**Background**

Packing plants run several lines side by side, each with its own place for stacking pallets. One palletizing robot arm that travels along a covered floor track can serve them all. The halls are dusty, and the machine must fit between existing lines.

**Goals**

- Carry 180 kg, tool included, at 3.15 m from the arm's upright axis to the tool's axis. The load stays level throughout.
- With a tool 0.5 m long, set loads down from 0.2 to 1.8 m over the floor at 2.5 m from that axis. The arm turns through a full circle.
- Travel at least 7 m along the track, at 1.4 m/s or more.
- The arm averages no more than 3.2 kW, without the track drive.
- Include a light gripper for set-up parts of up to 15 kg and 150 mm wide. It senses the part and keeps hold of it if the air fails.
- If power fails, every driven axis holds its load. A carriage that runs to the end at full speed stays on the track.

**Constraints**

- Floor strip 11 m by 1.6 m, clear height 4 m, installed mass up to 6 t.
- Concrete floor C20/25, up to 14 mm out of level along the strip.
- A goods lift limits each section of the track's bed to 1.2 m.
- A 100 kg fitter can stand on the stopped track; the step up is at most 350 mm.
- Tool face to ISO 9409-1-125-6-M10. Supply 400 V three-phase and air at 6 bar. The control cabinet is separate.
- Cables come from a floor duct 5.6 m from one end of the track and 0.7 m beside its centre line.
- 150 machines a year.
- The maker is a machine builder with a steel fabrication and machining shop, and buys castings from a jobbing foundry. The largest milling table takes work 2.5 m long. Two fitters with a crane assemble each machine.

The designer's answer:

**Keeping the load level without a levelling motor**

The hard case is 180 kg at 3.15 m. A pallet load never has to tilt, so I need four arm axes: waist, shoulder, elbow and a turning flange. The obvious layout puts the elbow's motor and reducer at the elbow. Together they weigh about 76 kg, and near 60° of lean they add 76 × 9.81 × 1.28 × sin 60° = 0.8 kN m to a shoulder that has only 0.2 kN m to spare, as shown below.

So both drives sit at the shoulder, face to face. The left one turns the lower arm. The right one turns a 500 mm crank, whose parallel bar moves an equal tail on the upper arm. Two more parallelograms, a rear and a front rod joined by a triangular link at the elbow, keep the wrist upright.

The lower arm is 1,280 mm, the upper arm 1,350 mm, and the shoulder stands 300 mm ahead of the waist's axis and the flange 260 mm ahead of the wrist's. Crank and lower arm must stay 20 to 160° apart, or the parallelogram flattens. At 160°, with the lower arm 80° forward and the upper arm 10° below level, the reach is 300 + 1,280 sin 80° + 1,350 cos 10° + 260 = 3,150 mm.

**What the shoulder has to hold**

I estimate 7.6 kN m at the shoulder with the lower arm 85° forward. A 26 N m servo on a 192.75:1 cycloidal reducer gives 4.0 kN m continuously, at 80% efficiency. A larger drive would carry the weight all day and heat up doing it, so I balance the arm with springs.

Two nested compression springs give 17.5 + 12.2 = 29.7 N/mm. At 85° they pull 14 kN at a lever of 295 mm, which is 4.1 kN m. The worst remainder comes near 60°: 6.6 − 2.8 = 3.8 kN m. That is 95% of the rating, the arm's thinnest margin, and it stays open until the parts are weighed. If they come out heavier, the springs must be stiffer.

A counterweight on the crank balances the forearm. I estimate that the elbow drive, the same unit, is left 1.8 kN m.

The waist motor drives a 5:1 gear pair and a hollow 37:1 reducer, good for 3.8 kN m rated and 9.5 peak. The load alone has 180 × 3.15² = 1,790 kg m². With the arm I estimate 3,500, so the peak gives 2.7 rad/s². At the flange, a layer 1.2 by 1.0 m has 37 kg m², and the 0.95 kN m peak turns it at 26 rad/s².

**A full circle, with cables up the middle**

A fixed stop, the lug that meets it and their buffers would take about 24° out of the circle. My stop post tips 19° either way instead, so the waist reaches ±180° and is stopped just beyond. A full-speed hit bends the post, which is then renewed.

The cables rise through the hollow reducer and twist over 1.07 m, or 168° a metre at the ends. Below, they hang in a U that reaches 272 mm under the base. This is why a 260 mm riser stands on the carriage, over a 500 mm opening in its plate.

**Nine metres of track from one-metre pieces**

A ball screw fails on speed: 50 mm thick and 8 m long, it whips at about 216 rpm, which is 0.18 m/s with a 50 mm lead. A rack has no such limit. A 34-tooth, module 3 pinion behind a 12:1 gearbox gives 5.8 kN rated and 12 kN peak, and the motor's 4,500 rpm would allow 2.0 m/s. I run it at 1.6.

The lift forces the bed into sections, and so would the milling table. Nine welded modules follow each other by 106 rack teeth, 999.03 mm, so the tooth pitch carries on over each joint. The rails are shifted by half a module and bridge the joints. Rail and rack seats are milled after welding, because welding pulls the bars. Two 10 mm dowels hold each rack: 12,000 / (2 × 78.5) = 76 MPa.

Hollow M30 screws level the bed by 8 mm each way, with the floor anchors passing through them. A folded steel deck under aluminium tread plates covers the bed. The carriage reaches round the deck's edges to four roller blocks, chosen over ball blocks because that path twists them. I estimate 17 kN and 0.63 kN m a block, against a rated 8.6 kN m.

At the ends, 2,730 kg with the load plus 575 kg of drive inertia at 1.6 m/s brings 4.2 kJ. Two folding aluminium buffers take 2 × 45 kN × 56 mm = 5.0 kJ and are renewed after a hit. Before them a limit switch slows the carriage and a final switch cuts the drives.

**Iron, aluminium and plate**

At 150 a year, sand casting suits the hollow, many-sided bodies. Base, frame, both arms, crank and parallel bar are ductile iron, with 1.2° of draft and 3 mm of stock on machined faces. All but the base have cast lugs for clamping, which are cut off afterwards. Wrist housing and link are A356 aluminium, because their weight hangs on the elbow or beyond.

Pins and journals are turned from 42CrMo4. The rods are tubes with cast steel ends, bored to length after welding, since their centre distance sets the flange's level. Carriage plate and end posts are flame-cut; deck covers and trays are laser-cut and bent. Motors, reducers, rails, bearings, chain and air cylinder are bought.

The gripper's 63 mm cylinder gives 1.7 kN. Each finger gets 850 N at 70 mm and presses with about 400 N at 150 mm. With rubber pads (friction 0.5) and a safety factor of two, that holds 20 kg. A check valve on the cylinder keeps the grip, and a proximity feeler senses the part.

**Feeding it, building it, servicing it**

The energy chain lies in a tray on the right, fixed beside the duct at 5,755 mm. With the carriage at the near end it needs 5,755 − 1,226 + π × 215 = 5,204 mm. With the buffers crushed it needs 5,270 mm. A 5.2 m chain would be 4 mm short in normal running and 70 mm short in an overrun, so the chain is 5.3 m long and keeps 30 mm in hand.

The fitters level, splice and anchor the modules, then fit rails, racks and carriage. Frame, waist reducer and base are joined aside and lifted on. The lower arm, with the crank already in its foot, is lowered between the frame's cheeks, and both drives go in from outside. Upper arm, bar, wrist, rods, balancer and counterweight follow. The balancer's foot is screwed on, so the springs can be reached; a press must hold them while its screws come out. Two jacking screws take the load off its pins.

**Against the brief**

- 180 kg at 3.15 m, level: reach met at 3,150 mm. The 5% in hand on the shoulder's rating rests on estimated weights, so the motor's heating at full load is to be tested.
- Stacking at 2.5 m: met. The flange reaches from 0.13 to 2.7 m over the floor; 0.7 to 2.3 m is needed.
- Full circle: met, ±180°.
- Travel and speed: met, 1.6 m/s and 7.7 m.
- Mean power of 3.2 kW: to be tested.
- Gripper: met by calculation at 20 kg, with 156 mm between parallel pads and about 10 mm of movement a finger either way. It can't use the flange's 180 kg; pallet loads need their own tool.
- Power failure: met. The shoulder's brake holds 40 × 192.75 = 7.7 kN m against 3.8, and the elbow's the same against 1.8. Waist, flange and track move level, so no weight drives them.
- End of track: met for energy, 5.0 kJ against 4.2. Without a load the buffers stop the carriage at 90,000 / 3,125 = 29 m/s², and the drive's inertia then puts 575 × 29 = 17 kN on the rack, above the drive's 12 kN peak. At the pinion that is 575 × 29 × 0.051 = 0.85 kN m, and the gearbox is listed for 0.65. It must be one that allows this in an emergency, or the buffers must be softer and longer. Whether rack, rails, floor anchors and the arm's bearings bear the stop is to be worked out before release, and tested.
- Floor strip: met, 1.37 m wide and about 10 m long with the chain's loop at the far end.
- Height: met, 3.6 m with the lower arm upright and the upper arm raised 20°.
- Mass: met. I expect 5.1 t, half of it in the track.
- Floor out of level: met, 16 mm of adjustment.
- Concrete C20/25: even a whole block's load on one pad presses with only 17,000 / (96 × 100) = 1.8 MPa. The anchors' pull isn't shown; it must be checked against their approval for this concrete.
- Dust: the blocks have wipers and the deck covers the rack from above, but its greased teeth are open at the side. Their wear is to be tested; if it is too high, the carriage needs brushes that clean the teeth ahead of and behind the pinion, which runs where a side cover would stand.
- Bed sections: met, 1.0 m.
- Standing on the track: step met at 305 mm. Alone, a 500 mm strip of the steel deck would get about 180 MPa from a fitter midway between bearers. At a module's end, 200 mm past the last bearer, it would get 981 × 200 / 750 = 260 MPa, and its steel yields at 235. Tread plates of 3 mm would take only a quarter of that and leave the steel 195 MPa, too near its limit, so the aluminium tread plates are 5 mm thick. By stiffness, 70 × 5³ against the steel's 210 × 3³, they take 61% of the load and leave the steel about 100 MPa. The deck's give is to be tested.
- Tool face and supplies: met, with six M10 threads on a 125 mm circle, 400 V motors and a 6 bar cylinder. The feed tray's inlet, at 5,515 to 5,685 mm, lies over the duct at 5,600 mm. The feed cables' length to the cabinet is settled on site.

design.py (build123d, millimetres) builds the pieces and their assembly, and ends with product, the parts list, where each made piece names the folder of its shop programs. Its other words: bodies: what moves as one, the first standing still; joins: how the copies of a body hold; joints: a tree, each at 0 in the pose drawn; stops: copies that meet at the end of a range; loops: pins that close a linkage; couples: gears, screws, belts and cables; followers: pushed along until they touch; springs: their two ends; order: each copy with the way it comes from, and how far; show: about six seconds of the product at work; stands: false if it is held, hung or bolted down; mounted: what a wall, door or bench holds; pushed: stays until it is moved on; yearly: how many are made in a year; spec: the ratings, loads, sizes and flows of such a product; drives: what moves each axis; tools: tool points with their payload; harnesses: wires and cables with their ends, holds and runs, cut to length; tolerances: datums, sizes and fits that matter, by piece. Part 1 of 6:

FILE: design.py
"""Four-axis palletizing robot, 180 kg at 3.15 m, on a covered floor track of nine modules.

Arm pieces are drawn with X ahead, Y to the arm's left and Z up, each about its own pivot.
"""

import math
from functools import cache
from typing import NamedTuple

from build123d import *


UP, DOWN, LEFT, RIGHT, AHEAD, BACK = (0, 0, 1), (0, 0, -1), (0, 1, 0), (0, -1, 0), (1, 0, 0), (-1, 0, 0)
BOTH = (-1, 1)
CUT = Mode.SUBTRACT

# ---------------------------------------------------------------- axes and pose

MODULE, MODULES = 1000, 9
TRAVEL = (841, 8541)  # of the waist axis, from the track's start
BASE_Z = 635
SHOULDER = (300, 815)  # ahead of the waist, above the base's underside
LOWER_ARM, UPPER_ARM, CRANK = 1280, 1350, 500
REAR_PIVOT, FRONT_PIVOT = (-420, 155), (390, 352)  # of the levelling rods, from the elbow
REAR_ROD_Y, FRONT_ROD_Y, BALANCER_Y = -390, -205, 290
BALANCER_PIVOT = (320, 1110)
FLANGE = (260, -260)  # from the wrist's pivot
WAIST_RANGE, SHOULDER_RANGE, ELBOW_RANGE, FLANGE_RANGE = (-180, 180), (-42, 85), (-20, 120), (-300, 300)
CARRIAGE_X, WAIST, LEAN, DIP, TWIST = 2100, 36.3, -10.5, -12.5, -33  # lean: ahead; dip: below level

# ---------------------------------------------------------------- shop standards

DRAFT, STOCK = 1.2, 3  # on castings
PITCH = {3: 0.5, 4: 0.7, 5: 0.8, 6: 1, 8: 1.25, 10: 1.5, 12: 1.75, 16: 2, 20: 2.5, 24: 3, 30: 1.5, 40: 1.5, 50: 1.5, 65: 2, 80: 2}
CLEAR = {3: 3.4, 4: 4.5, 5: 5.5, 6: 6.6, 8: 9, 10: 11, 12: 13.5, 16: 17.5, 20: 22, 24: 26}
PLAY, MILLED_PLAY = 0.04, 0.16  # off a pilot in a bored and in a milled seat
SNUG, TIGHT = 0.03, 0.07  # interference in a thin bearing ring, and of pins and cups
LEAD_IN, REAMING, FLANK = 0.8, 0.25, math.radians(20)
EDGE_BREAK, RIM_BREAK, PLATE_BEVEL = 0.3, 0.5, 1.5  # on cut edges that a hand meets: brushed on sheet and sawn ends, milled round seats and on flame-cut plate
BOSS_BEVEL = 1.5  # how deep the chamfer mill's point runs round a cast boss


class Holes(NamedTuple):
    """Like holes with their mouths at these points. Kinds: clear, blind, ream, dowel (reamed, blind), spot (a flat counterbore),
    tap (blind), nut (tapped through). fine: the pitch of a fine thread; sunk: countersunk, as it stays open to the hand."""
    at: list
    out: tuple
    d: float
    depth: float
    kind: str = "clear"
    fine: float = 0
    sunk: bool = False

    @property
    def pitch(self):
        return self.fine or PITCH.get(self.d, 0)


class Seat(NamedTuple):
    """A milled round face (depth 0), recess or bore. cored: the hole that is there before; fit: H7; flat: what the chamfer of a boss's rim leaves of its face."""
    at: list
    out: tuple
    d: float
    depth: float = 0
    cored: float = 0
    fit: bool = False
    flat: float = 0


class Turned(NamedTuple):
    """Steps (diameter, z at which it ends) from z = start upward, outside and inside; threads (d, from, to) outside."""
    start: float
    outside: list
    inside: list = []
    threads: list = []
    edge: float = LEAD_IN


class Gear(NamedTuple):
    """Involute teeth of 20 degrees."""
    module: float
    teeth: int
    backlash: float = 0.15

    @property
    def pitch(self):
        return math.pi * self.module

    @property
    def r(self):
        return self.module * self.teeth / 2

    @property
    def tip(self):
        return 2 * (self.r + self.module)


# ---------------------------------------------------------------- places and patterns


def polar(r, angle, about=(0, 0)):
    return about[0] + r * math.cos(math.radians(angle)), about[1] + r * math.sin(math.radians(angle))


def circle_of(count, d, first=0, about=(0, 0)):
    return [polar(d / 2, first + 360 * k / count, about) for k in range(count)]


def corners(x, y, about=(0, 0)):
    return [(about[0] + i * x, about[1] + j * y) for i, j in ((-1, -1), (1, -1), (1, 1), (-1, 1))]


def spun(points, angle):
    return [(*polar(math.hypot(p[0], p[1]), math.degrees(math.atan2(p[1], p[0])) + angle), *p[2:]) for p in points]


def symmetric(half):
    return half + [(-x, *rest) for x, *rest in half[::-1]]


def level(z, spots):
    return [(x, y, z) for x, y in spots]


def side(y, spots):
    return [(x, y, z) for x, z in spots]


def upright(y):
    """The X-Z plane at y; it looks to the right."""
    return Plane.XZ.offset(-y)


def facing(at, out, x_dir=None):
    return Location(Plane(origin=at, z_dir=out, x_dir=x_dir))


def heads(holes, lift=0):
    """Where the screws of these holes bear: lift above their mouths."""
    return [facing(p, holes.out) * Pos(0, 0, lift) for p in holes.at]


def each(frames, places):
    return [f * p for f in frames for p in places]


# ---------------------------------------------------------------- sketches


def belt(wheels):
    """The outline that a belt takes anticlockwise round wheels (x, y, r); r is negative where the outline is hollow."""
    runs = []
    for (x0, y0, r0), (x1, y1, r1) in zip(wheels, [*wheels[1:], wheels[0]]):
        out = math.degrees(math.atan2(y1 - y0, x1 - x0) - math.acos((r0 - r1) / math.hypot(x1 - x0, y1 - y0)))
        runs.append((polar(r0, out, (x0, y0)), polar(r1, out, (x1, y1))))
    with BuildSketch() as sketch:
        with BuildLine():
            for (a, b), (c, _) in zip(runs, [*runs[1:], runs[0]]):
                Line(a, b)
                if math.dist(b, c) > 1e-6:
                    TangentArc(b, c, tangent=Vector(b) - Vector(a))
        make_face()
    return sketch.sketch


def polygon(points, r=0):
    """An anticlockwise polygon; a corner (x, y, radius) is rounded, the others by r."""
    wheels = []
    for a, b, c in zip([points[-1], *points[:-1]], points, [*points[1:], points[0]]):
        radius = b[2] if len(b) > 2 else r
        back, on = ((Vector(p[:2]) - Vector(b[:2])).normalized() for p in (a, c))
        sine = on.cross(back).Z
        centre = Vector(b[:2]) + (back + on) * (radius / abs(sine))
        wheels.append((centre.X, centre.Y, math.copysign(radius, sine)))
    return belt(wheels)


def rectangle(x0, x1, y0, y1, r=0):
    return polygon([(x0, y0), (x1, y0), (x1, y1), (x0, y1)], r)


def slot(a, b, width):
    return belt([(*a, width / 2), (*b, width / 2)])


def disc(d, *spots):
    with BuildSketch() as sketch:
        with Locations(*(spots or [(0, 0)])):
            Circle(d / 2)
    return sketch.sketch


def mouths(holes):
    return disc(holes.d, *[p[:2] for p in holes.at])


def flats(across, sides):
    with BuildSketch() as sketch:
        RegularPolygon(across / 2, sides, major_radius=False, rotation=180 / sides)
    return sketch.sketch


def folded(path, t, r):
    """The section of sheet of thickness t that lies to the left of path, bent with the inner radius r."""
    points = [Vector(p) for p in path]
    normals = [Vector(0, 0, 1).cross((b - a).normalized()) for a, b in zip(points, points[1:])]
    near, far = [], []
    for p, m, n in zip(points, [normals[0], *normals], [*normals, normals[-1]]):
        q, turn = p + (m + n) * (t / (1 + m.dot(n))), m.cross(n).Z
        radii = (0, 0) if abs(turn) < 1e-9 else (r + t, r) if turn > 0 else (r, r + t)
        near.append((p.X, p.Y, radii[0]))
        far.append((q.X, q.Y, radii[1]))
    return polygon(near + far[::-1])


def involute(gear):
    """A gear's outline, with a tooth on +X."""
    base, root, tip = gear.r * math.cos(FLANK), gear.r - 1.25 * gear.module, gear.tip / 2 + 0.2
    roll = lambda r: math.sqrt(max(r * r / base ** 2 - 1, 0))
    half = lambda r: math.degrees((gear.pitch / 2 - gear.backlash) / (2 * gear.r) + roll(gear.r) - FLANK - roll(r) + math.atan(roll(r)))
    foot, step = max(base, root), 360 / gear.teeth
    with BuildSketch() as sketch:
        with BuildLine():
            edges = []
            for k in range(gear.teeth):
                on = lambda r, way, k=k: polar(r, k * step + way * half(r))
                for way in BOTH:
                    edges.append(Edge.make_three_point_arc(on(foot, way), on((foot + tip) / 2, way), on(tip, way)))
                    if foot > root:
                        edges.append(Edge.make_line(on(root, way), on(foot, way)))
                edges += [Edge.make_line(on(tip, -1), on(tip, 1)), Edge.make_line(on(root, 1), on(root, -1, k + 1))]
            add(edges)
        make_face()
    return sketch.sketch


def sealed(d, play, cord, z, end):
    """The steps of a pilot up to end, with a groove at z in which an O-ring is squeezed by a fifth."""
    return [(d - play, z - 0.7 * cord), (d - 1.6 * cord, z + 0.7 * cord), (d - play, end)]


def is_groove(steps, k, way):
    return 0 < k < len(steps) - 1 and all(way * (steps[i][0] - steps[k][0]) > 0 for i in (k - 1, k + 1))


def stepped(steps, start, edge, way):
    """The points (r, z) along turned steps, their outer edges chamfered. way: 1 outside, -1 inside."""
    points = []
    for k, (d, end) in enumerate(steps):
        begin, r = steps[k - 1][1] if k else start, d / 2
        beside = [k + s * (1 + is_groove(steps, k + s, way)) for s in BOTH]
        drops = [way * (d - steps[i][0]) / 2 if 0 <= i < len(steps) else math.inf for i in beside]
        first, last = (edge if d and drop > 1.5 * edge else 0 for drop in drops)
        points += [(r - way * first, begin), (r, begin + first)] if first else [(r, begin)]
        points += [(r, end - last), (r - way * last, end)] if last else [(r, end)]
    return points


# ---------------------------------------------------------------- features, added to the part that is being built


def prism(sketch, start, end, plane=Plane.XY, mode=Mode.ADD):
    extrude(plane.offset(start) * sketch, amount=end - start, dir=plane.z_dir, mode=mode)


def block(x0, x1, y0, y1, z0, z1, r=0, mode=Mode.ADD):
    prism(rectangle(x0, x1, y0, y1, r), z0, z1, mode=mode)


def peg(d, at, out, length, mode=Mode.ADD):
    prism(disc(d), 0, length, Plane(origin=at, z_dir=out), mode)


def spin(points, mode=Mode.ADD):
    with BuildSketch(Plane.XZ) as section:
        Polygon(*points, align=None)
    revolve(section.sketch, Axis.Z, mode=mode)


def turn(size):
    inside = size.inside or [(0, size.outside[-1][1])]
    spin(stepped(size.outside, size.start, size.edge, 1) + stepped(inside, size.start, size.edge, -1)[::-1])


def drafted(sketch, plane, up, down=0, edge=0, mode=Mode.ADD):
    """A cast slab that narrows from plane to both sides, its outer edges rounded."""
    halves = []
    for height, below in ((up, False), (down, True)):
        if height:
            with BuildPart(mode=Mode.PRIVATE) as half:
                extrude(sketch, amount=height, dir=UP, taper=DRAFT)
                if edge:
                    fillet(half.faces().sort_by(Axis.Z)[-1].edges(), edge)
            halves.append(half.part.mirror(Plane.XY) if below else half.part)
    add(plane * (halves[0] + halves[1] if len(halves) > 1 else halves[0]), mode=mode)


@cache
def drilled(d, depth, kind, lead_in):
    """The room of one hole, down from z = 0."""
    r, rough, core, run = d / 2, (d - REAMING) / 2, (d - PITCH.get(d, 0)) / 2, 3 * PITCH.get(d, 0)
    end = {"tap": [(core, -depth), (core, -depth - run), (0, -depth - run - 0.6 * core)], "blind": [(0, -depth - 0.6 * r)],
           "dowel": [(rough, -depth), (rough, -depth - 1), (0, -depth - 1 - 0.6 * rough)]}
    with BuildPart() as room:
        mouth = [(r + LEAD_IN, 0), (r, -LEAD_IN)] if lead_in else [(r, 0)]
        spin([(0, 0), *mouth, (r, -depth), *end.get(kind, [(0, -depth)])])
    return room.part


@cache
def rim_chamfer(flat):
    """The room of the chamfer round a boss whose face lies at z = 0."""
    point = flat / 2 + BOSS_BEVEL
    with BuildPart() as room:
        spin([(point, -BOSS_BEVEL), *[(point + s * 2 * BOSS_BEVEL, BOSS_BEVEL) for s in BOTH]])
    return room.part


def machine(*cuts):
    """Mills the seats and drills the holes."""
    rooms = []
    for cut in cuts:
        if isinstance(cut, Seat):
            lift = 0 if cut.depth else STOCK
            rooms += [p * drilled(cut.d, cut.depth + lift, "spot", cut.fit) for p in heads(cut, lift)]
            rooms += [p * rim_chamfer(cut.flat) for p in heads(cut) if cut.flat]
        else:
            rooms += [p * drilled(cut.d, cut.depth, cut.kind, cut.sunk) for p in heads(cut)]
    if rooms:
        add(rooms, mode=CUT)


def turned_part(size, *cuts):
    with BuildPart() as part:
        turn(size)
        machine(*cuts)
    return part.part


def plate_part(sketch, z0, z1, *cuts, edge=0):
    with BuildPart() as part:
        prism(sketch, z0, z1)
        if edge:
            chamfer(part.faces().filter_by(Plane.XY).edges(), edge)
        machine(*cuts)
    return part.part


def break_rims(recesses, z, out):
    """Chamfers the mouths of these recesses in the level face at z."""
    for recess in recesses:
        extrude(Pos(0, 0, z - out[2] * RIM_BREAK) * recess, amount=RIM_BREAK, dir=out, taper=-45, mode=CUT)


def break_edges(sheet, t):
    """Breaks the edges between the two sides of a folded sheet and its cut faces, which are as wide as it is thick."""
    narrow = sheet.faces().filter_by(lambda face: 2 * face.area / face.outer_wire().length < t)
    cut_faces = narrow.filter_by(lambda face: any(math.isclose(edge.length, t, abs_tol=1e-4) for edge in face.edges()))
    sides = (sheet.faces() - cut_faces).edges()
    chamfer([edge for edge in cut_faces.edges() if edge in sides], EDGE_BREAK)


def toothed(blank, gear, teeth_z):
    turn(blank)
    prism(disc(gear.tip + 10) - involute(gear), *teeth_z, mode=CUT)


def pinion(blank, gear, teeth_z, key):
    with BuildPart() as part:
        toothed(blank, gear, teeth_z)
        block(0, key[1], -key[0] / 2, key[0] / 2, blank.start, blank.outside[-1][1], mode=CUT)
    return part.part


def pad_rims(casting, z):
    """The outlines of the level faces at this height."""
    return [face.outer_wire() for face in casting.faces().filter_by(Plane.XY).filter_by_position(Axis.Z, z - 0.1, z + 0.1)]


def cast_part(outside, core, cuts, pads=()):
    """pads: the heights of level faces that aren't round and whose rims are chamfered."""
    with BuildPart() as part:
        add(outside)
        add(core, mode=CUT)
        machine(*cuts.values())
        for z in pads:
            chamfer([edge for rim in pad_rims(part, z) for edge in rim.edges()], RIM_BREAK)
    return part.part


# ================================================================ track: along X, the chain on the right

PAD, PAD_TOP, FOOT_Y = (-48, 48, -50, 50), 45, 460
# The screws level the bed by 8 up or down, turned by a hexagon outside the anchor; the anchor's 14 mm drill passes their bore
LEVELLING_D, LEVELLING_BORE, LEVELLING_Z = 30, 16, (112, 120)  # tops of thread and hexagon
CROSS_X, CROSS_HALF, CROSS_W, CROSS_Z = (250, 750), 520, 100, (60, 95)
BED_Y, BED_TUBE = 290, (80, 50, 4, 8)  # the bed's inner faces; width, height, wall, corner
BAR_Z, RAIL_BAR_W, RACK_BAR_W = (145, 193), 90, 140
SEAM = 1
SPAN = (SEAM, MODULE - SEAM)  # of bed, covers and trays along a module
RAIL_Y, RAIL = 357, (45, 38)  # roller rail size 45, ISO 12090-1
RAIL_SCREWS = [105 * (k - 4.5) for k in range(10)]  # from a rail's middle
RAIL_SHIFT = MODULE // 2  # the rails bridge the bed's joints, and meet on one milled seat
RAIL_SHOULDER = (RAIL_Y - RAIL[0] / 2, BAR_Z[1] + 5)  # y and top of the edge that lines the rails up
RACK_BACK, RACK_SEAT, RACK = 404, 163, (39.5, 29.5)  # straightened after hardening, then ground on seat, top and back
TRACK_PINION, RACK_TEETH = Gear(3, 34, 0.2), 106
MODULE_STEP = RACK_TEETH * TRACK_PINION.pitch  # the modules follow each other by whole teeth, and their sawn ends don't touch
JOINT, TRACK = (MODULE - MODULE_STEP) / 2, (MODULES - 1) * MODULE_STEP + MODULE
RACK_ROW = 13
RACK_SCREWS = [(62.5 + 125 * k, RACK_ROW) for k in range(8)]
# The dowels take the drive's 12 kN, at 76 MPa. A toothed gauge sets each rack's pitch over the joint; it is screwed down, and reamed with its bar
RACK_DOWELS = [(125, RACK_ROW), (MODULE - 125, RACK_ROW)]
SPLICE, SPLICE_T, SPLICE_Z = (-190, 190, 45, 190, 6), 10, 169
SPLICE_SCREWS, SPLICE_DOWELS = (-160, -80, 80, 160), (-28, 28)  # the dowels carry a block's 15 kN over the joint
DECK_HALF, DECK_TOP, DECK_SKIRT, DECK_T = 450, 300, 233, 3
DECK_SECTION = [(DECK_HALF, DECK_SKIRT), (DECK_HALF, DECK_TOP), (-DECK_HALF, DECK_TOP), (-DECK_HALF, DECK_SKIRT)]
TREAD_HALF, TREAD_T, END_LIP = 392, 5, 45
DECK_SCREW_Y, SUPPORT_X, SUPPORT_HALF, SUPPORT_T = 220, (222, 778), 275, 6  # the supports stand between the screws of rail and rack
DECK_SCREWS = [(x, s * DECK_SCREW_Y) for x in SUPPORT_X for s in BOTH]
BEARER, BEARER_Z = (-22.5, 22.5, -435, 435), (285, DECK_TOP - DECK_T)  # reaches out over the saddles to the skirts
SUPPORT_EDGE = [(BED_Y - 12, CROSS_Z[1]), (BED_Y, CROSS_Z[1] + 12), (BED_Y, BAR_Z[1]), (SUPPORT_HALF, BAR_Z[1] + 15), (SUPPORT_HALF, BEARER_Z[0])]  # ties tube and bar to the cross member
SUPPORT_WINDOW = (-215, 215, 122, 260, 40)
END_EDGE, END_T = [(BED_Y - 1, CROSS_Z[0]), (BED_Y - 1, CROSS_Z[1] + 1), (375, CROSS_Z[1] + 1), (375, 192), (270, 192), (270, 290)], 6
END_X = SEAM - END_T
END_COVER_SECTION = [(END_LIP, DECK_TOP + TREAD_T), (END_X - TREAD_T, DECK_TOP + TREAD_T), (END_X - TREAD_T, 205)]
END_COVER_HALF = DECK_HALF - 4
END_SCREWS = [(END_X, s * DECK_SCREW_Y, 245) for s in BOTH]
# 2730 kg with the load, and the drive's inertia, as much as 575 kg more, bring 4.2 kJ at 1.6 m/s.
# Two crash buffers take 5 kJ at 45 kN each: 240 MPa in a post, 110 kN on each of its dowels.
BUFFER_AT, BUFFER = (-49, 356), (50, 80)
END_POST = [(-114, 22, 110), (170, 22, 8), (192, 60, 8), (165, 98, 8), (BUFFER_AT[0], 98, 70), (BUFFER_AT[0], 386, 4), (-114, 386, 4)]
POST_T, POST_Y = 60, (455, 377)  # the posts' inner faces at the start and at the end
POST_SCREWS, POST_DOWELS, POST_DOWEL_SEAT = [(68, 62), (110, 62)], [(28, 62), (150, 62)], 30
STOP_BLOCK = (0, CROSS_X[0] - CROSS_W / 2, 35, CROSS_Z[1])  # butts on the cross member
SWITCH_AT, SWITCH = (178, 127), (26, 40, 12)  # the limit switch looks down; its face, its size
FINAL_SWITCH, FINAL_ROLLER, FINAL_Z = (30, 70, 16), 12, 119  # behind it; the underside of its roller
# The limit switch is on along the track, and off over the two cams, when dead or with a cut lead. While it is off, the cabinet's safety monitor
# holds the carriage to a braking ramp and else drops the drives: the brake needs 400 of the 715 mm that are left.
# 7 mm past the travel a dog forces both contacts of the final switch open, and keeps them so over the buffers' stroke
CAM, CAM_Y, OVERRUN = (800, 15, 30), -518, 85
DOG, DOG_T = [(0, 13), (OVERRUN, 13), (OVERRUN, CAM[2] - 8), (OVERRUN - 14, CAM[2]), (0, CAM[2])], 20  # beside the cam's outer end
CAM_X = (TRAVEL[0] + SWITCH_AT[0] - OVERRUN, TRAVEL[1] + SWITCH_AT[0] + OVERRUN - CAM[0])
TRAY_Y, TRAY_TOP, TRAY_T, TRAY_FLOOR = (-822, -CROSS_HALF), 118, 2, (-850, -CROSS_HALF - 1)
TRAY_SECTION = [(TRAY_Y[0], TRAY_TOP), (TRAY_Y[0], TRAY_T), (TRAY_Y[1], TRAY_T), (TRAY_Y[1], TRAY_TOP)]
TRAY_SCREW_Z, TRAY_SLOT, TRAY_TAIL, FLOOR_TAIL = 78, 10, 500, 700  # the slots let the bed rise and sink beside the trays
# The chain's fixed end is bolted down through this tray, 5.8 m along the track, and the cabinet's cables come up behind it from a floor duct
FEED_MODULE, FEED_INLET, CHAIN_ANCHOR_X, CHAIN_SCREW_Y = 5, (520, 690, -770, -600, 30), 760, (-780, -580)

PAD_HOLES = Holes([(0, 0, PAD_TOP)], UP, CLEAR[LEVELLING_BORE], PAD_TOP)
CROSS_HOLES = [Holes([(0, s * FOOT_Y, CROSS_Z[1]) for s in BOTH], UP, LEVELLING_D, CROSS_Z[1] - CROSS_Z[0], "nut", PITCH[LEVELLING_D]),
               Holes([(0, -CROSS_HALF, TRAY_SCREW_Z)], RIGHT, 8, 16, "tap")]
RAIL_BAR_HOLES = [Holes([(JOINT + x % MODULE_STEP, RAIL_Y, BAR_Z[1]) for x in RAIL_SCREWS], UP, 12, 22, "tap"), Holes([(JOINT + x % MODULE_STEP, BED_Y, SPLICE_Z) for x in SPLICE_SCREWS], RIGHT, 12, 24, "tap"),
                  Holes([(JOINT + x % MODULE_STEP, BED_Y, SPLICE_Z) for x in SPLICE_DOWELS], RIGHT, 16, 28, "dowel")]
SPLICE_HOLES = Holes([(x, SPLICE_Z, SPLICE_T) for x in SPLICE_DOWELS], UP, 16, SPLICE_T, "ream")
RACK_SEAT_HOLES = [Holes([(x, RACK_BACK + y, RACK_SEAT) for x, y in spots], UP, d, RACK_SEAT - BAR_Z[0], kind) for spots, d, kind in ((RACK_SCREWS, 8, "nut"), (RACK_DOWELS, 10, "ream"))]
RACK_BAR_HOLES = RAIL_BAR_HOLES + RACK_SEAT_HOLES
RACK_HOLES = [Holes(level(RACK[1], RACK_SCREWS), UP, CLEAR[8], RACK[1]), Holes(level(RACK[1], RACK_SCREWS), UP, 15, 9, "spot"), Holes(level(RACK[1], RACK_DOWELS), UP, 10, RACK[1], "ream")]
BEARER_HOLES = Holes([(0, s * DECK_SCREW_Y, BEARER_Z[1]) for s in BOTH], UP, 6, BEARER_Z[1] - BEARER_Z[0], "nut")
DECK_HOLES = Holes(level(DECK_TOP, DECK_SCREWS), UP, 7.5, DECK_T)
END_COVER_HOLES = Holes(END_SCREWS, AHEAD, 7.5, TREAD_T)
END_PLATE_HOLES = Holes([(y, z, 0) for _, y, z in END_SCREWS], DOWN, 6, END_T, "nut")
POST_HOLES = [Holes(level(POST_T / 2, POST_SCREWS), UP, CLEAR[16], POST_T), Holes([(*BUFFER_AT, 0)], AHEAD, 12, 20, "tap"), Holes(level(POST_T / 2, POST_DOWELS), UP, 25, POST_T, "ream")]


def make_foot_pad():
    return plate_part(rectangle(*PAD), 0, PAD_TOP, PAD_HOLES)


def make_cross_member():
    with BuildPart() as part:
        block(-CROSS_W / 2, CROSS_W / 2, -CROSS_HALF, CROSS_HALF, *CROSS_Z)
        chamfer(part.faces().filter_by(Plane.XZ).edges(), EDGE_BREAK)
        machine(*CROSS_HOLES)
    return part.part


def make_bed_tube():
    w, h, wall, r = BED_TUBE
    with BuildPart() as part:
        with BuildSketch(Plane.YZ.offset(SEAM)):
            RectangleRounded(w, h, r)
            RectangleRounded(w - 2 * wall, h - 2 * wall, r - wall, mode=CUT)
        extrude(amount=MODULE - 2 * SEAM)
    return part.part


def rail_seat(width):
    block(*SPAN, BED_Y, BED_Y + width, *BAR_Z)
    block(*SPAN, BED_Y, RAIL_SHOULDER[0], BAR_Z[1], RAIL_SHOULDER[1])


def make_rail_bar():
    with BuildPart() as part:
        rail_seat(RAIL_BAR_W)
        machine(*RAIL_BAR_HOLES)
    return part.part


def make_rack_bar():
    with BuildPart() as part:
        rail_seat(RACK_BAR_W)
        block(0, MODULE, RACK_BACK, BED_Y + RACK_BAR_W, RACK_SEAT, BAR_Z[1], mode=CUT)
        machine(*RACK_BAR_HOLES)
    return part.part


def make_rack():
    m, pitch, flank = TRACK_PINION.module, TRACK_PINION.pitch, math.tan(FLANK)
    root, tip = pitch / 4 - 1.25 * m * flank, pitch / 4 + m * flank
    with BuildPart() as part:
        block(*SPAN, 0, RACK[0], 0, RACK[1])
        with BuildSketch():
            with Locations([(JOINT + k * pitch, RACK[0]) for k in range(RACK_TEETH + 1)]):
                Polygon((-root, -2.25 * m), (root, -2.25 * m), (tip, 0), (-tip, 0), align=None)
        extrude(amount=RACK[1], mode=CUT)
        machine(*RACK_HOLES)
    return part.part


def make_splice_plate():
    return plate_part(rectangle(*SPLICE) - disc(CLEAR[12], *[(x, SPLICE_Z) for x in SPLICE_SCREWS]), 0, SPLICE_T, SPLICE_HOLES, edge=EDGE_BREAK)


def make_deck_support():
    return plate_part(polygon(symmetric(SUPPORT_EDGE)) - rectangle(*SUPPORT_WINDOW), -SUPPORT_T / 2, SUPPORT_T / 2)


def make_deck_bearer():
    return plate_part(rectangle(*BEARER), *BEARER_Z, BEARER_HOLES)


def make_deck_cover():
    with BuildPart() as part:
        prism(folded(DECK_SECTION, DECK_T, DECK_T), *SPAN, Plane.YZ)
        break_edges(part, DECK_T)
        machine(DECK_HOLES)
    return part.part


def make_tread_plate(start=SEAM):
    return plate_part(rectangle(start, MODULE - SEAM, -TREAD_HALF, TREAD_HALF, 2) - disc(7.5, *DECK_SCREWS), 0, TREAD_T, edge=EDGE_BREAK)


def make_end_tread_plate():
    return make_tread_plate(END_LIP + SEAM)


def make_end_plate():
    return plate_part(polygon(symmetric(END_EDGE), 3), 0, END_T, END_PLATE_HOLES, edge=EDGE_BREAK)


def make_end_cover():
    with BuildPart() as part:
        prism(folded(END_COVER_SECTION, TREAD_T, TREAD_T), -END_COVER_HALF, END_COVER_HALF, Plane.XZ)
        break_edges(part, TREAD_T)
        machine(END_COVER_HOLES)
    return part.part


def make_end_post():
    return plate_part(polygon(END_POST), -POST_T / 2, POST_T / 2, *POST_HOLES, edge=PLATE_BEVEL)


def stop_block_holes(length):
    return [Holes(level(z, spots), out, *size) for z, out in ((length, UP), (0, DOWN)) for spots, *size in ((POST_SCREWS, 16, 33, "tap"), (POST_DOWELS, 25, POST_DOWEL_SEAT, "dowel"))]


def make_stop_block(length=POST_Y[1] - BED_Y):
    return plate_part(rectangle(*STOP_BLOCK), 0, length, *stop_block_holes(length), edge=EDGE_BREAK)


def make_long_stop_block():
    return make_stop_block(POST_Y[0] - BED_Y)


def make_limit_cam():
    return plate_part(rectangle(0, CAM[0], 0, CAM[1]), 0, CAM[2])


def make_final_dog():
    return plate_part(polygon(DOG, 2), -DOG_T / 2, DOG_T / 2)


def make_tray(length=MODULE, slots=CROSS_X, openings=()):
    with BuildPart() as part:
        prism(folded(TRAY_SECTION, TRAY_T, TRAY_T), SEAM, length - SEAM, Plane.YZ)
        break_edges(part, TRAY_T)
        for x in slots:
            prism(slot(*[(x, TRAY_SCREW_Z + s * TRAY_SLOT) for s in BOTH], CLEAR[8]), 0, TRAY_T, upright(TRAY_Y[1]), CUT)
        if openings:
            prism(openings, 0, 2 * TRAY_T, mode=CUT)
            chamfer([edge for face in part.faces().filter_by(Plane.XY) for wire in face.inner_wires() for edge in wire.edges()], EDGE_BREAK)
    return part.part


def make_tray_tail():
    return make_tray(TRAY_TAIL, ())  # the last tray is in two lengths for the brake


def make_tray_floor(length=MODULE, openings=()):
    return plate_part(rectangle(SEAM, length - SEAM, *TRAY_FLOOR, 2) - openings, 0, TRAY_T, edge=EDGE_BREAK)


def feed_holes():
    return rectangle(*FEED_INLET) + disc(CLEAR[8], *[(CHAIN_ANCHOR_X, y) for y in CHAIN_SCREW_Y])


def make_feed_tray():
    return make_tray(openings=feed_holes())


def make_feed_tray_floor():
    return make_tray_floor(openings=feed_holes())


def make_last_tray_floor():
    return make_tray_floor(MODULE + FLOOR_TAIL)


# ================================================================ carriage and riser, about the waist axis

DIAGONALS = (45, 135, 225, 315)
BOLT_PAIR = [(385, -45), (385, 45)]
BASE_BOLTS = [p for a in DIAGONALS for p in spun(BOLT_PAIR, a)]
PLATE_X, PLATE_HALF, PLATE_Z, PLATE_EYE = (-800, 410), 500, (336, 376), 500
DRIVE_NOTCH = (-765, -435, -452)
PLATE_OUTLINE = [(PLATE_X[0], -PLATE_HALF), (DRIVE_NOTCH[0], -PLATE_HALF), (DRIVE_NOTCH[0], DRIVE_NOTCH[2]), DRIVE_NOTCH[1:], (DRIVE_NOTCH[1], -PLATE_HALF),
                 (PLATE_X[1], -PLATE_HALF, 20), (PLATE_X[1], PLATE_HALF, 20), (PLATE_X[0], PLATE_HALF)]
SKIM = 1  # depth of the milled seats in the rolled plate
# The load comes round the deck's skirt, and twists each block with 37 mm times its load: 0.63 kN m at the 17 kN of full reach.
# Roller blocks (C 132 kN, C0 276 kN, M0 8.6 kN m) take that as 37 kN, and last 6600 km at it.
BLOCK_X, BLOCK_TOP, BLOCK_HALF = 308, BAR_Z[1] + 60, 43  # slim long block size 45, ISO 12090-1
BLOCK_SCREWS = [(x, RAIL_Y + s * 30) for x in (-40, 0, 40) for s in BOTH]
SADDLE_HALF, SADDLE_Y, SADDLE_Z = 90, (RAIL_Y - BLOCK_HALF, RAIL_Y + BLOCK_HALF, 444, PLATE_HALF), (196, 230, BLOCK_TOP, 282)  # lies against the block's side and reaches under the deck's skirt
SIDE_BLOCK_HALF, SIDE_BLOCK_Y, SIDE_BLOCK_Z = 100, (453, PLATE_HALF), (SADDLE_Z[1], PLATE_Z[0] + SKIM)
SIDE_HEAD = (405, 308)  # y, z: it reaches in over the deck, so that the plate holds the side block upright
SIDE_SCREWS, HEAD_SCREWS = [(x, 477) for x in (-57, -19, 19, 57)], [(s * 38, 425) for s in BOTH]
GREASE_PORT = (78, RAIL_Y + BLOCK_HALF - 1, 213)  # in the sides of a block's end caps
HOSE_CLIPS = [((-120, -486), 180), *[(polar(300, a), a + 90) for a in (-60, 0, 60)], ((0, 470), 90)]  # under the plate: place, heading
CLIP_BORE, LEAD_CLIP_BORE, CLIP_SCREW = 8, 4.8, 12
CARRIAGE_SCREWS, SHORT_SCREWS = ([(i * BLOCK_X + x, j * y) for i in BOTH for j in BOTH for x, y in spots] for spots in (SIDE_SCREWS, HEAD_SCREWS))
TRACK_MOTOR = (-672, -542)
PINION_AT, PINION_Z = (-612.5, -(RACK_BACK + RACK[0] - TRACK_PINION.module + TRACK_PINION.r)), (150, 194)
FELT_PINION, FELT_ANGLE, FELT_Z = Gear(TRACK_PINION.module, 17, 0.3), -30, (RACK_SEAT, BAR_Z[1])  # greases the pinion, and by it the rack
FELT_AT = polar(TRACK_PINION.r + FELT_PINION.r, FELT_ANGLE, PINION_AT)
GEARBOX, GEARBOX_FLANGE, GEARBOX_EDGE = (-761, -440, -632, -456, 197, PLATE_Z[1] - SKIM), 22, -366
GEARBOX_SCREWS = [(x, y) for y in (-432, -385) for x in (-735, -645, -555, -465)]
# The flange slides toward the rack on two dowels, which take the driving force; a draw screw and a jack screw set the mesh
GEARBOX_DOWELS, SETTING_AT = [(-600, -428), (-600, -389)], (-600, GEARBOX_EDGE + 4)
SETTING_BLOCK, SETTING_T, SETTING_SCREWS, DRAW_SCREW, JACK_SCREW = (-55, 55, 0, 25), 25, [(-42, 12.5), (42, 12.5)], (-16, 12), (16, 12)
GEARBOX_SEAT = rectangle(-775, -425, -510, -330, 10)
SHELF_TOP, SHELF_T, SHELF_X, SHELF_Y, SHELF_LIP = 322, 5, (-300, 520), (-800, -560), (165, 22)  # lip: length, angle
SHELF_TABS, TAB_TOP, EDGE_Z = ((-300, -196), (215, 400)), 372, 356
SHELF_SCREWS, SWITCH_SCREWS, CHAIN_SCREWS = (-270, -218, 270, 346), [SWITCH_AT[0] + s * 16 for s in BOTH], [(385, y) for y in CHAIN_SCREW_Y]
SHELF_UNDER = SHELF_TOP - SHELF_T
PLATE_CLAMP, SHELF_CLAMP, CLAMP_SCREWS, SMALL_CLAMP_SCREWS = (395, -448), (-200, -730), 36, 24  # cable clamps
SHELF_SECTION = [(SHELF_X[0], SHELF_UNDER), (SHELF_X[1], SHELF_UNDER), polar(SHELF_LIP[0], -SHELF_LIP[1], (SHELF_X[1], SHELF_UNDER))]
TAB_SECTION = [(SHELF_Y[1], SHELF_UNDER), (-PLATE_HALF, SHELF_UNDER), (-PLATE_HALF, TAB_TOP)]
HEEL_SECTION, HEEL_Y = [(SHELF_X[0] - 15, TAB_TOP), (SHELF_X[0] - 15, SHELF_UNDER), (SHELF_X[0], SHELF_UNDER)], (-660, SHELF_Y[1])  # stops short of the cables
SWITCH_BRACKET = [(SWITCH_AT[0] + x, z) for x, z in symmetric([(18, 145), (18, 300), (28, 320), (28, TAB_TOP)])]
RISER_Z = (PLATE_Z[1] - SKIM, 420, 560, BASE_Z)  # foot pads, walls, top pads
RISER_PAD, RISER_WALL, RISER_WALL_Z, RISER_WALL_T = (290, 445, -90, 90), (285, 350), (410, 570), 8  # the walls are channels, open outward
RISER_CORNER, RISER_RIB = (310, 330, -90, 90), (330, 435, -10, 10)
RISER_WALL_HALF = RISER_WALL[0] - RISER_PAD[3] * math.sqrt(2)  # along the back
RISER_SEATS = [Rot(0, 0, a) * rectangle(RISER_PAD[0] - 6, RISER_PAD[1] + 6, RISER_PAD[2] - 6, RISER_PAD[3] + 6, 10) for a in DIAGONALS]
SIDE_SEATS = [Pos(s * BLOCK_X, 0) * Rot(0, 0, a) * rectangle(-SIDE_BLOCK_HALF - 15, SIDE_BLOCK_HALF + 15, SIDE_HEAD[0] - 7, PLATE_HALF + 12, 10) for s in BOTH for a in (0, 180)]
PLATE_HOLES = {
    "side blocks": Holes(level(PLATE_Z[1], CARRIAGE_SCREWS + SHORT_SCREWS), UP, CLEAR[16], 40),
    "heads": Holes(level(PLATE_Z[1], CARRIAGE_SCREWS + SHORT_SCREWS), UP, 26, 18, "spot"),
    "riser": Holes(level(RISER_Z[0], BASE_BOLTS), UP, 20, 39, "nut"),
    "gearbox": Holes(level(GEARBOX[5], GEARBOX_SCREWS), UP, 12, 24, "tap"),
    "gearbox dowels": Holes(level(GEARBOX[5], GEARBOX_DOWELS), UP, 12, 20, "dowel"),
    "setting block": Holes(level(GEARBOX[5], [(SETTING_AT[0] + x, SETTING_AT[1] + y) for x, y in SETTING_SCREWS]), UP, 10, 22, "tap"),
    "hose clips": Holes(level(PLATE_Z[0], [polar(CLIP_SCREW, heading - 90, at) for at, heading in HOSE_CLIPS]), DOWN, 5, 12, "tap"),
    "edge": Holes([(x, -PLATE_HALF, EDGE_Z) for x in (*SHELF_SCREWS, *SWITCH_SCREWS)], RIGHT, 8, 18, "tap"),
    "cable clamp": Holes(level(PLATE_Z[1], circle_of(2, 2 * CLAMP_SCREWS, 90, PLATE_CLAMP)), UP, 6, 12, "tap"),
}
SADDLE_HOLES = {
    "block": Holes(level(SADDLE_Z[3], BLOCK_SCREWS), UP, CLEAR[10], SADDLE_Z[3] - BLOCK_TOP),
    "heads": Holes(level(SADDLE_Z[3], BLOCK_SCREWS), UP, 18, 11, "spot"),
    "side block": Holes(level(SADDLE_Z[0], SIDE_SCREWS), DOWN, 16, SADDLE_Z[1] - SADDLE_Z[0], "nut"),
    "grease": Holes([(s * GREASE_PORT[0], SADDLE_Y[3], GREASE_PORT[2]) for s in BOTH], LEFT, 10, SADDLE_Y[3] - SADDLE_Y[1]),
}
SETTING_HOLES = [Holes(level(SETTING_T, SETTING_SCREWS), UP, CLEAR[10], SETTING_T), Holes(side(SETTING_BLOCK[3], [DRAW_SCREW]), LEFT, CLEAR[10], SETTING_BLOCK[3]),
                 Holes(side(SETTING_BLOCK[3], [JACK_SCREW]), LEFT, 10, SETTING_BLOCK[3], "nut")]
SWITCH_HOLES = Holes([(SWITCH_AT[0] + s * 8, SWITCH_AT[1] + 32, SHELF_T) for s in BOTH], UP, 3, SHELF_T, "nut")
FINAL_HOLES = Holes([(SWITCH_AT[0] + s * 10, FINAL_Z + 62, 0) for s in BOTH], DOWN, 4, SHELF_T, "nut")
LEAD_CLIP_HOLES = [Holes([(SWITCH_AT[0] - 10, z, face)], out, 5, SHELF_T, "nut") for z, face, out in ((275, SHELF_T, UP), (245, 0, DOWN))]
SIDE_BLOCK_HOLES = [Holes(level(SIDE_BLOCK_Z[1], SIDE_SCREWS), UP, CLEAR[16], SIDE_BLOCK_Z[1] - SIDE_BLOCK_Z[0]), Holes(level(SIDE_BLOCK_Z[1], HEAD_SCREWS), UP, 16, SIDE_BLOCK_Z[1] - SIDE_HEAD[1], "nut")]
SHELF_HOLES = [Holes(level(SHELF_TOP, CHAIN_SCREWS), UP, CLEAR[8], SHELF_T), Holes(level(SHELF_TOP, circle_of(2, 2 * SMALL_CLAMP_SCREWS, 90, SHELF_CLAMP)), UP, CLEAR[6], SHELF_T)]
TAB_HOLES = Holes([(x, -PLATE_HALF, EDGE_Z) for x in SHELF_SCREWS], LEFT, 9.5, SHELF_T)
RISER_FOOT_HOLES = Holes(level(RISER_Z[1], BOLT_PAIR), UP, CLEAR[20], RISER_Z[1] - RISER_Z[0])
RISER_TOP_HOLES = Holes(level(RISER_Z[3], BOLT_PAIR), UP, 24, RISER_Z[3] - RISER_Z[2], "nut")
RISER_RIB_HOLES = Holes(side(RISER_RIB[3], [(405, 500), (405, 530)]), LEFT, 12, RISER_RIB[3] - RISER_RIB[2])
PINION_BORE, PINION_KEY = 40, (12, 23.3)  # keyway DIN 6885: width, reach from the axis
TRACK_PINION_BLANK = Turned(PINION_Z[0], [(TRACK_PINION.tip, PINION_Z[1])], [(PINION_BORE, PINION_Z[1])])


def carriage_outline():
    return polygon(PLATE_OUTLINE, 4) - disc(PLATE_EYE)


def make_carriage_plate():
    with BuildPart() as part:
        prism(carriage_outline(), *PLATE_Z)
        chamfer(part.faces().filter_by(Plane.XY).edges(), PLATE_BEVEL)
        for seat in (*RISER_SEATS, GEARBOX_SEAT):
            prism(seat, RISER_Z[0], PLATE_Z[1], mode=CUT)
        for seat in SIDE_SEATS:
            prism(seat, PLATE_Z[0], SIDE_BLOCK_Z[1], mode=CUT)
        machine(*PLATE_HOLES.values())
        break_rims([*RISER_SEATS, GEARBOX_SEAT, mouths(PLATE_HOLES["heads"])], PLATE_Z[1], UP)
        break_rims(SIDE_SEATS, PLATE_Z[0], DOWN)
    return part.part


def make_saddle():
    (y0, y1, y2, y3), (z0, z1, z2, z3) = SADDLE_Y, SADDLE_Z
    with BuildPart() as part:
        prism(polygon([(y0, z2), (y1, z2), (y1, z0), (y3, z0), (y3, z1), (y2, z1), (y2, z3), (y0, z3)]), -SADDLE_HALF, SADDLE_HALF, Plane.YZ)
        machine(*SADDLE_HOLES.values())
    return part.part


def make_side_block():
    with BuildPart() as part:
        block(-SIDE_BLOCK_HALF, SIDE_BLOCK_HALF, *SIDE_BLOCK_Y, *SIDE_BLOCK_Z)
        block(-SIDE_BLOCK_HALF, SIDE_BLOCK_HALF, SIDE_HEAD[0], PLATE_HALF, SIDE_HEAD[1], SIDE_BLOCK_Z[1])
        machine(*SIDE_BLOCK_HOLES)
    return part.part


def make_setting_block():
    return plate_part(rectangle(*SETTING_BLOCK), 0, SETTING_T, *SETTING_HOLES)


def keyed(d, key):
    return disc(d) + rectangle(0, key[1], -key[0] / 2, key[0] / 2)


def make_track_pinion():
    return pinion(TRACK_PINION_BLANK, TRACK_PINION, PINION_Z, PINION_KEY)


def make_chain_shelf():
    with BuildPart() as part:
        prism(folded(SHELF_SECTION, SHELF_T, SHELF_T), -SHELF_Y[1], -SHELF_Y[0], Plane.XZ)
        prism(folded(HEEL_SECTION, SHELF_T, SHELF_T), -HEEL_Y[1], -HEEL_Y[0], Plane.XZ)
        for tab in SHELF_TABS:
            prism(folded(TAB_SECTION, SHELF_T, SHELF_T), *tab, Plane.YZ)
        break_edges(part, SHELF_T)
        machine(*SHELF_HOLES, TAB_HOLES)
    return part.part


def make_switch_bracket():
    return plate_part(polygon(SWITCH_BRACKET, 3) - disc(CLEAR[8], *[(x, EDGE_Z) for x in SWITCH_SCREWS]), 0, SHELF_T, SWITCH_HOLES, FINAL_HOLES, *LEAD_CLIP_HOLES)


def make_riser_foot():
    return plate_part(rectangle(*RISER_PAD), *RISER_Z[:2], RISER_FOOT_HOLES)


def make_riser_top():
    return plate_part(rectangle(*RISER_PAD), *RISER_Z[2:], RISER_TOP_HOLES)


def make_riser_corner():
    return plate_part(rectangle(*RISER_CORNER), *RISER_Z[1:3])


def make_riser_rib():
    return plate_part(rectangle(*RISER_RIB), *RISER_Z[1:3], RISER_RIB_HOLES)


def make_riser_wall():
    (inner, outer), (low, high), t = RISER_WALL, RISER_WALL_Z, RISER_WALL_T
    short, long = RISER_WALL_HALF, RISER_WALL_HALF + outer - inner
    with BuildPart() as part:
        prism(polygon([(inner, -short), (outer, -long), (outer, long), (inner, short)]), low, high)
        block(inner + t, outer, -long, long, low + t, high - t, mode=CUT)
    return part.part


# ================================================================ pivots: sizes that several links share

EYE_D, EYE_HALF = 106, 25  # the eye of a rod, the bar or the balancer
PIVOT_BEARING = (40, 80, 28)  # sealed spherical roller bearing BS2-2208
ELBOW_BEARING = (65, 100, 23)  # tapered roller bearing 32013
WRIST_BEARING = (50, 80, 20)  # tapered roller bearing 32010
CRANK_BEARING = (240, 300, 28)  # sealed ball bearing 61848 C3
CRANK_FLOAT = 1  # its outer ring slides by so much each way in an H7 seat, between a shoulder and a retainer
GEAR_BEARING = (120, 150, 16)  # ball bearing 61824
ELBOW_SEAL, INNER_SEAL, LINK_SEAL, WRIST_SEAL = (80, 100, 10), (65, 90, 10), (75, 100, 10), (60, 80, 8)  # lip seals ISO 6194 that keep the grease in
ELBOW_INSET, WRIST_INSET = ELBOW_SEAL[2] + 1, WRIST_SEAL[2] + 1  # of the bearings behind them
PIN_REACH, PIN_SEAT = 36, 40  # a rod pin: from its boss to the eye's middle, and its length in the boss
PIN_GROOVE = (35, 11)  # diameter and width; it takes a set screw
FORK_GAP, FORK_FACE, BAR_PIN_D = 42, 100, 50  # half widths of the forks for the parallel bar
CRANK_WEB, CRANK_BOSS, CRANK_BELLY = (-134, -84), 150, 5.6  # the web's two sides, its radius round the shoulder, and the slope of its underside
ZERO_PIN, SHOULDER_ZERO, ELBOW_ZERO = 10, (80, 237), (-250, -70)  # a gauge pin passes two holes with an axis at 0; their places from the shoulder


def eye_cuts(spots):
    return {
        "face": Seat(level(EYE_HALF, spots), UP, EYE_D + 4, cored=62, flat=EYE_D - 2),
        "bearing": Seat(level(EYE_HALF, spots), UP, PIVOT_BEARING[1], EYE_HALF + PIVOT_BEARING[2] / 2, 62, True),
        "back": Seat(level(-EYE_HALF, spots), DOWN, EYE_D + 4, cored=62, flat=EYE_D - 2),
        "cap": Holes(level(EYE_HALF, [p for s in spots for p in circle_of(3, 93, 0, s)]), UP, 5, 12, "tap"),
    }


def pin_seat(name, y, spot, out, boss, top, flat):
    """top: how far above the pin the set screw's hole begins."""
    return {name + " face": Seat(side(y, [spot]), out, boss + 4, flat=flat), name: Seat(side(y, [spot]), out, PIVOT_BEARING[0], PIN_SEAT + 2, fit=True),
            name + " lock": Holes([(spot[0], y - out[1] * PIN_SEAT / 2, spot[1] + top)], UP, 10, top - PIN_GROOVE[0] / 2, "nut")}


def pin_cores(cuts):
    for name, seat in cuts.items():
        if name.endswith(" pin"):
            drafted(disc(32), Plane(heads(seat, STOCK)[0]), 0, PIN_SEAT + 2, 4, CUT)

def greasing(name, spots, out, depth):
    """The threads of grease nipples, and their ways to the bearing."""
    return {name: Holes(spots, out, 6, 7, "tap"), name + " way": Holes(spots, out, 4, depth)}


def on_both_sides(name, half, spots, kind, *sizes, **more):
    return {f"{name} {word}": kind(side(out[1] * half, spots), out, *sizes, **more) for word, out in (("right", RIGHT), ("left", LEFT))}


# ================================================================ base

BASE_HALF, BASE_CORNER, BASE_SOLE, BASE_DECK, BASE_TOP = 405, 215, 3, 95, 210
BASE_ROOF = 175  # of the hollow under the reducer
PAD_ANGLES, BASE_PAD, BASE_PAD_HALF = (0, 180, 270), 120, (150, 108)  # raised pads on the right, left and rear: their top, their half widths at foot and top
BOLT_FLOOR = 48
BASE_WALL, BOLT_POCKET = 14, 72
BOX_FOOT, BOX_BRIM, BOX_TOP = (345, 660), (412, 724), 200  # the connector box along X, below and above
BOX_FLOOR, BOX_WALL_X = 14, 430
BOX_SLOPE = math.degrees(math.atan2(BOX_BRIM[1] - BOX_FOOT[1], BOX_TOP - BASE_SOLE))
PANEL = Plane(origin=((BOX_FOOT[1] + BOX_BRIM[1]) / 2, 0, (BASE_SOLE + BOX_TOP) / 2), x_dir=LEFT, z_dir=Vector(AHEAD).rotate(Axis.Y, BOX_SLOPE))
PANEL_WINDOW, LID_WINDOW = (-322, 322, -48, 48, 15), (446, 686, -368, 368, 15)
PANEL_SCREWS = [(x, y) for x in (-340, -115, 115, 340) for y in (-65, 65)]
LID_SCREWS = [(x, y) for x in (428, 704) for y in (-384, -128, 128, 384)]
SYNC_PLATE_AT = (262, -112)
# A buffer on the frame's lug tips the stop post until it lies on its pocket's walls, above and below the pin, two degrees past +180 or -180.
# The pin, in a soft bush, only keeps the post in; rubber washers keep it where it is left. The drive's peak torque bends the post with 130 MPa.
# It yields at 125 kN, takes the 11 kJ of a run at full load and speed by bending, and is then renewed.
STOP_PIN, STOP_TILT, STOP_POST_HALF, STOP_POST_T = (0, -337, 62), 19, 35, 60
STOP_WASHER, STOP_BUSH, STOP_BOSS = (21, 50, 5), (20, 32, 58), (-105, 105, -420, -278, 15)
STOP_GAP = STOP_POST_T / 2 + STOP_WASHER[2] - 0.5
CABLE_TUBE_D, BASE_CABLE_Z = 100, 57
SUMP_Z, DRAIN_ANGLE = BASE_TOP - 10, 191.25  # the waist's oil runs out between two of the reducer's screws
MEASURING_BOARD_AT, BRAKE_BOARD_AT, BATTERY_AT = (560, -215), (560, 235), (560, -335)
BOARD_SIZE, BOARD_HOLES = (110, 80), corners(50, 35)
BOARD_BOSSES = [(c[0] + x, c[1] + y) for c in (MEASURING_BOARD_AT, BRAKE_BOARD_AT) for x, y in BOARD_HOLES]
BATTERY_BOSSES, EARTH_BOSS = circle_of(2, 90, 0, BATTERY_AT), (560, 130)
FLOOR_BOSSES = [*BOARD_BOSSES, *BATTERY_BOSSES, EARTH_BOSS]
BOX_CLAMPS = [(140, 100), (-120, 100)]  # y, z on the box's rear wall
ENTRY_SCREWS = 55  # half the distance between the screws of a cable entry plate
BASE_CUTS = {
    "feet": Seat(level(0, BASE_BOLTS), DOWN, 138),
    "top": Seat([(0, 0, BASE_TOP)], UP, 404, cored=90, flat=397),
    "pilot": Seat([(0, 0, BASE_TOP)], UP, 200, BASE_TOP - SUMP_Z, 90, True),
    "tube": Seat([(0, 0, SUMP_Z)], UP, CABLE_TUBE_D, SUMP_Z - BASE_ROOF + 1, 90, True),
    "bolt faces": Holes(level(BOLT_FLOOR + 2, BASE_BOLTS), UP, 50, 2, "spot"),
    "bolts": Holes(level(0, BASE_BOLTS), DOWN, CLEAR[24], BOLT_FLOOR),
    "reducer faces": Holes(level(BASE_ROOF, circle_of(16, 280)), DOWN, 28, 2, "spot"),
    "reducer": Holes(level(BASE_TOP, circle_of(16, 280)), UP, CLEAR[16], BASE_TOP - BASE_ROOF),
    "drain way": Holes([(*polar(200, DRAIN_ANGLE), SUMP_Z - 1)], (*polar(1, DRAIN_ANGLE), 0), 10.5, 103, "blind"),
    "drain": Holes([(*polar(200, DRAIN_ANGLE), SUMP_Z - 1)], (*polar(1, DRAIN_ANGLE), 0), 12, 14, "nut", 1.5),
    "lid": Holes(level(BOX_TOP, LID_SCREWS), UP, 6, 13, "tap"),
    "panel": Holes([tuple(PANEL.from_local_coords(p)) for p in PANEL_SCREWS], tuple(PANEL.z_dir), 6, 12, "tap"),
    "stop pin": Holes([(0, -BASE_HALF, STOP_PIN[2])], RIGHT, STOP_BUSH[0], BASE_HALF + STOP_BOSS[3] + 3, "ream"),
    "sync plate": Holes(level(124, [(SYNC_PLATE_AT[0], SYNC_PLATE_AT[1] + y) for y in (-20, 20)]), UP, 6, 12, "tap"),
    "boss faces": Holes(level(BOX_FLOOR + 10, FLOOR_BOSSES), UP, 22, 2, "spot"),
    "boards": Holes(level(BOX_FLOOR + 8, BOARD_BOSSES), UP, 3, 8, "tap"),
    "entry": Holes([(BOX_WALL_X, s * ENTRY_SCREWS, BASE_CABLE_Z) for s in BOTH], AHEAD, 6, 12, "tap"),
    "cable clamps": Holes([(BOX_WALL_X, y, z + s * SMALL_CLAMP_SCREWS) for y, z in BOX_CLAMPS for s in BOTH], AHEAD, 6, 12, "tap"),
    "battery": Holes(level(BOX_FLOOR + 8, BATTERY_BOSSES), UP, 5, 10, "tap"),
    "earth": Holes(level(BOX_FLOOR + 8, [EARTH_BOSS]), UP, 6, 11, "tap"),
}


def base_plan(front, wall=0):
    half, corner = BASE_HALF - wall, BASE_CORNER - 0.4 * wall
    return polygon([(-half, -corner), (-corner, -half), (front, -half, 20), (front, half, 20), (-corner, half), (-half, corner)], 90 - wall)


def base_foot(angle, wall=0):
    return slot(*spun(BOLT_PAIR, angle), BOLT_POCKET + 2 * wall)


@cache
def base_outside():
    with BuildPart() as part:
        foot, top = BASE_PAD_HALF
        for a in PAD_ANGLES:
            prism(polygon(symmetric([(foot, BASE_DECK - 15), (foot, BASE_DECK - 1), (top, BASE_PAD + 1)])), 0, BASE_HALF, Plane.XZ.rotated((0, 0, a)))
        drafted(base_plan(440), Plane.XY.offset(BASE_SOLE), BASE_PAD - BASE_SOLE, edge=8, mode=Mode.INTERSECT)
        drafted(base_plan(440), Plane.XY.offset(BASE_SOLE), BASE_DECK - BASE_SOLE, edge=8)
        spin([(0, 90), (322, 90), (312, 106), (232, 118), (216, 134), (214, 182), (200, 190), (199, BASE_TOP + STOCK), (0, BASE_TOP + STOCK)])
        loft([Pos(0, 0, BASE_SOLE) * rectangle(*BOX_FOOT, -BASE_HALF - 2, BASE_HALF + 2, 10), Pos(0, 0, BOX_TOP) * rectangle(*BOX_BRIM, -BASE_HALF + 2, BASE_HALF - 2, 10)], ruled=True)
        fillet(pad_rims(part, BOX_TOP)[0].edges(), 2)
        drafted(Pos(SYNC_PLATE_AT) * rectangle(-24, 18, -50, 50, 10), Plane.XY.offset(90), 34)
        for a in DIAGONALS:
            drafted(base_foot(a, BASE_WALL - 1), Plane.XY.offset(BASE_SOLE), 0, BASE_SOLE + STOCK)
            drafted(base_foot(a), Plane.XY.offset(110), 0, 108 - BOLT_FLOOR, 6, CUT)
    return part.part


@cache
def base_core():
    with BuildPart() as part:
        sole = Plane.XY.offset(BASE_SOLE)
        drafted(disc(356), sole, BASE_ROOF - BASE_SOLE, 40, 10)
        prism(disc(90), BASE_ROOF, BASE_TOP + STOCK + 1)
        bays = base_plan(BOX_WALL_X - 18, BASE_WALL) - disc(356 + 3 * BASE_WALL) - rectangle(*STOP_BOSS)
        bays -= slot(*BASE_BOLTS[5:7], 40)  # ties the stop's boss to the feet beside it
        for a in DIAGONALS:
            bays -= base_foot(a, BASE_WALL) + slot((0, 0), polar(600, a), 2 * BASE_WALL)
        for bay in bays.faces():
            drafted(bay, sole, BASE_DECK - BASE_SOLE - 15, 40)
        for a, reach in zip(PAD_ANGLES, (-STOP_BOSS[3], BASE_HALF - BASE_WALL, BASE_HALF - BASE_WALL)):
            drafted(Rot(0, 0, a) * rectangle(-100, 100, 4 - reach, -203, 15), sole, BASE_PAD - BASE_SOLE - 18, edge=8)
        drafted(rectangle(150, 230, -60, 60, 12), sole, 95, 30, 8)  # the cables' tunnel
        tilt = math.radians(STOP_TILT)
        wall = [(STOP_POST_HALF / math.cos(tilt) + abs(z) * math.tan(tilt), STOP_PIN[2] + z) for z in (-62, -12, 12, 62)]
        prism(polygon(symmetric([(wall[0][0] - 1, -35), *wall])), -STOP_GAP, STOP_GAP, upright(STOP_PIN[1]))
        peg(44, (370, 0, BASE_CABLE_Z), AHEAD, 70)
        lean = math.tan(math.radians(BOX_SLOPE))
        loft([Pos(0, 0, z) * rectangle(BOX_WALL_X, BOX_FOOT[1] - 13 + lean * (z - BASE_SOLE), -392, 392, 10) for z in (BOX_FLOOR, BOX_TOP - 20)], ruled=True)
        drafted(rectangle(*LID_WINDOW), Plane.XY.offset(BOX_TOP - 25), 60)
        prism(rectangle(*PANEL_WINDOW), -20, 10, PANEL)
        prism(disc(20, *FLOOR_BOSSES), BOX_FLOOR, BOX_FLOOR + 10, mode=CUT)
        prism(disc(20, *PANEL_SCREWS), -22, 0, PANEL, CUT)
    return part.part


def make_base():
    return cast_part(base_outside(), base_core(), BASE_CUTS, pads=[0])


# ================================================================ turning frame

CHEEK_IN, CHEEK_OUT, CHEEK_FACE, REDUCER_SEAT = 200, 300, 308, 260  # from the middle
SKIRT_Z, FLOOR_UNDER, FLOOR_TOP, MOTOR_PAD = 290, 386, 425, 440
MOTOR_PAD_PLAN = (-92, 92, -92, 92, 30)
WAIST_GEAR, WAIST_PINION = Gear(2.5, 160), Gear(2.5, 32)
WAIST_MOTOR_ANGLE = 120
WAIST_MOTOR = polar(WAIST_GEAR.r + WAIST_PINION.r, WAIST_MOTOR_ANGLE)
ROD_FOOT = (SHOULDER[0] + REAR_PIVOT[0], SHOULDER[1] + REAR_PIVOT[1])
RIGHT_CHEEK = [(405, 418, 30), (*SHOULDER, 258), (*ROD_FOOT, 72), (-235, 625, -255), (48, 418, 30)]
LEFT_CHEEK = [(400, 418, 30), (*SHOULDER, 240), (85, 418, 30)]
BALANCER_EAR = [(410, 965, 40), *[(BALANCER_PIVOT[0] - s * 26, BALANCER_PIVOT[1] + 22, 20) for s in BOTH], (235, 990, 40)]  # its flat top stands on the router
CHEEK_WALL = 13
CHEEK_PAD, CHEEK_PAD_W, FLOOR_RIM_W = (25, 90, 655, 735, 6), 70, 76  # the pad stands behind the left cheek
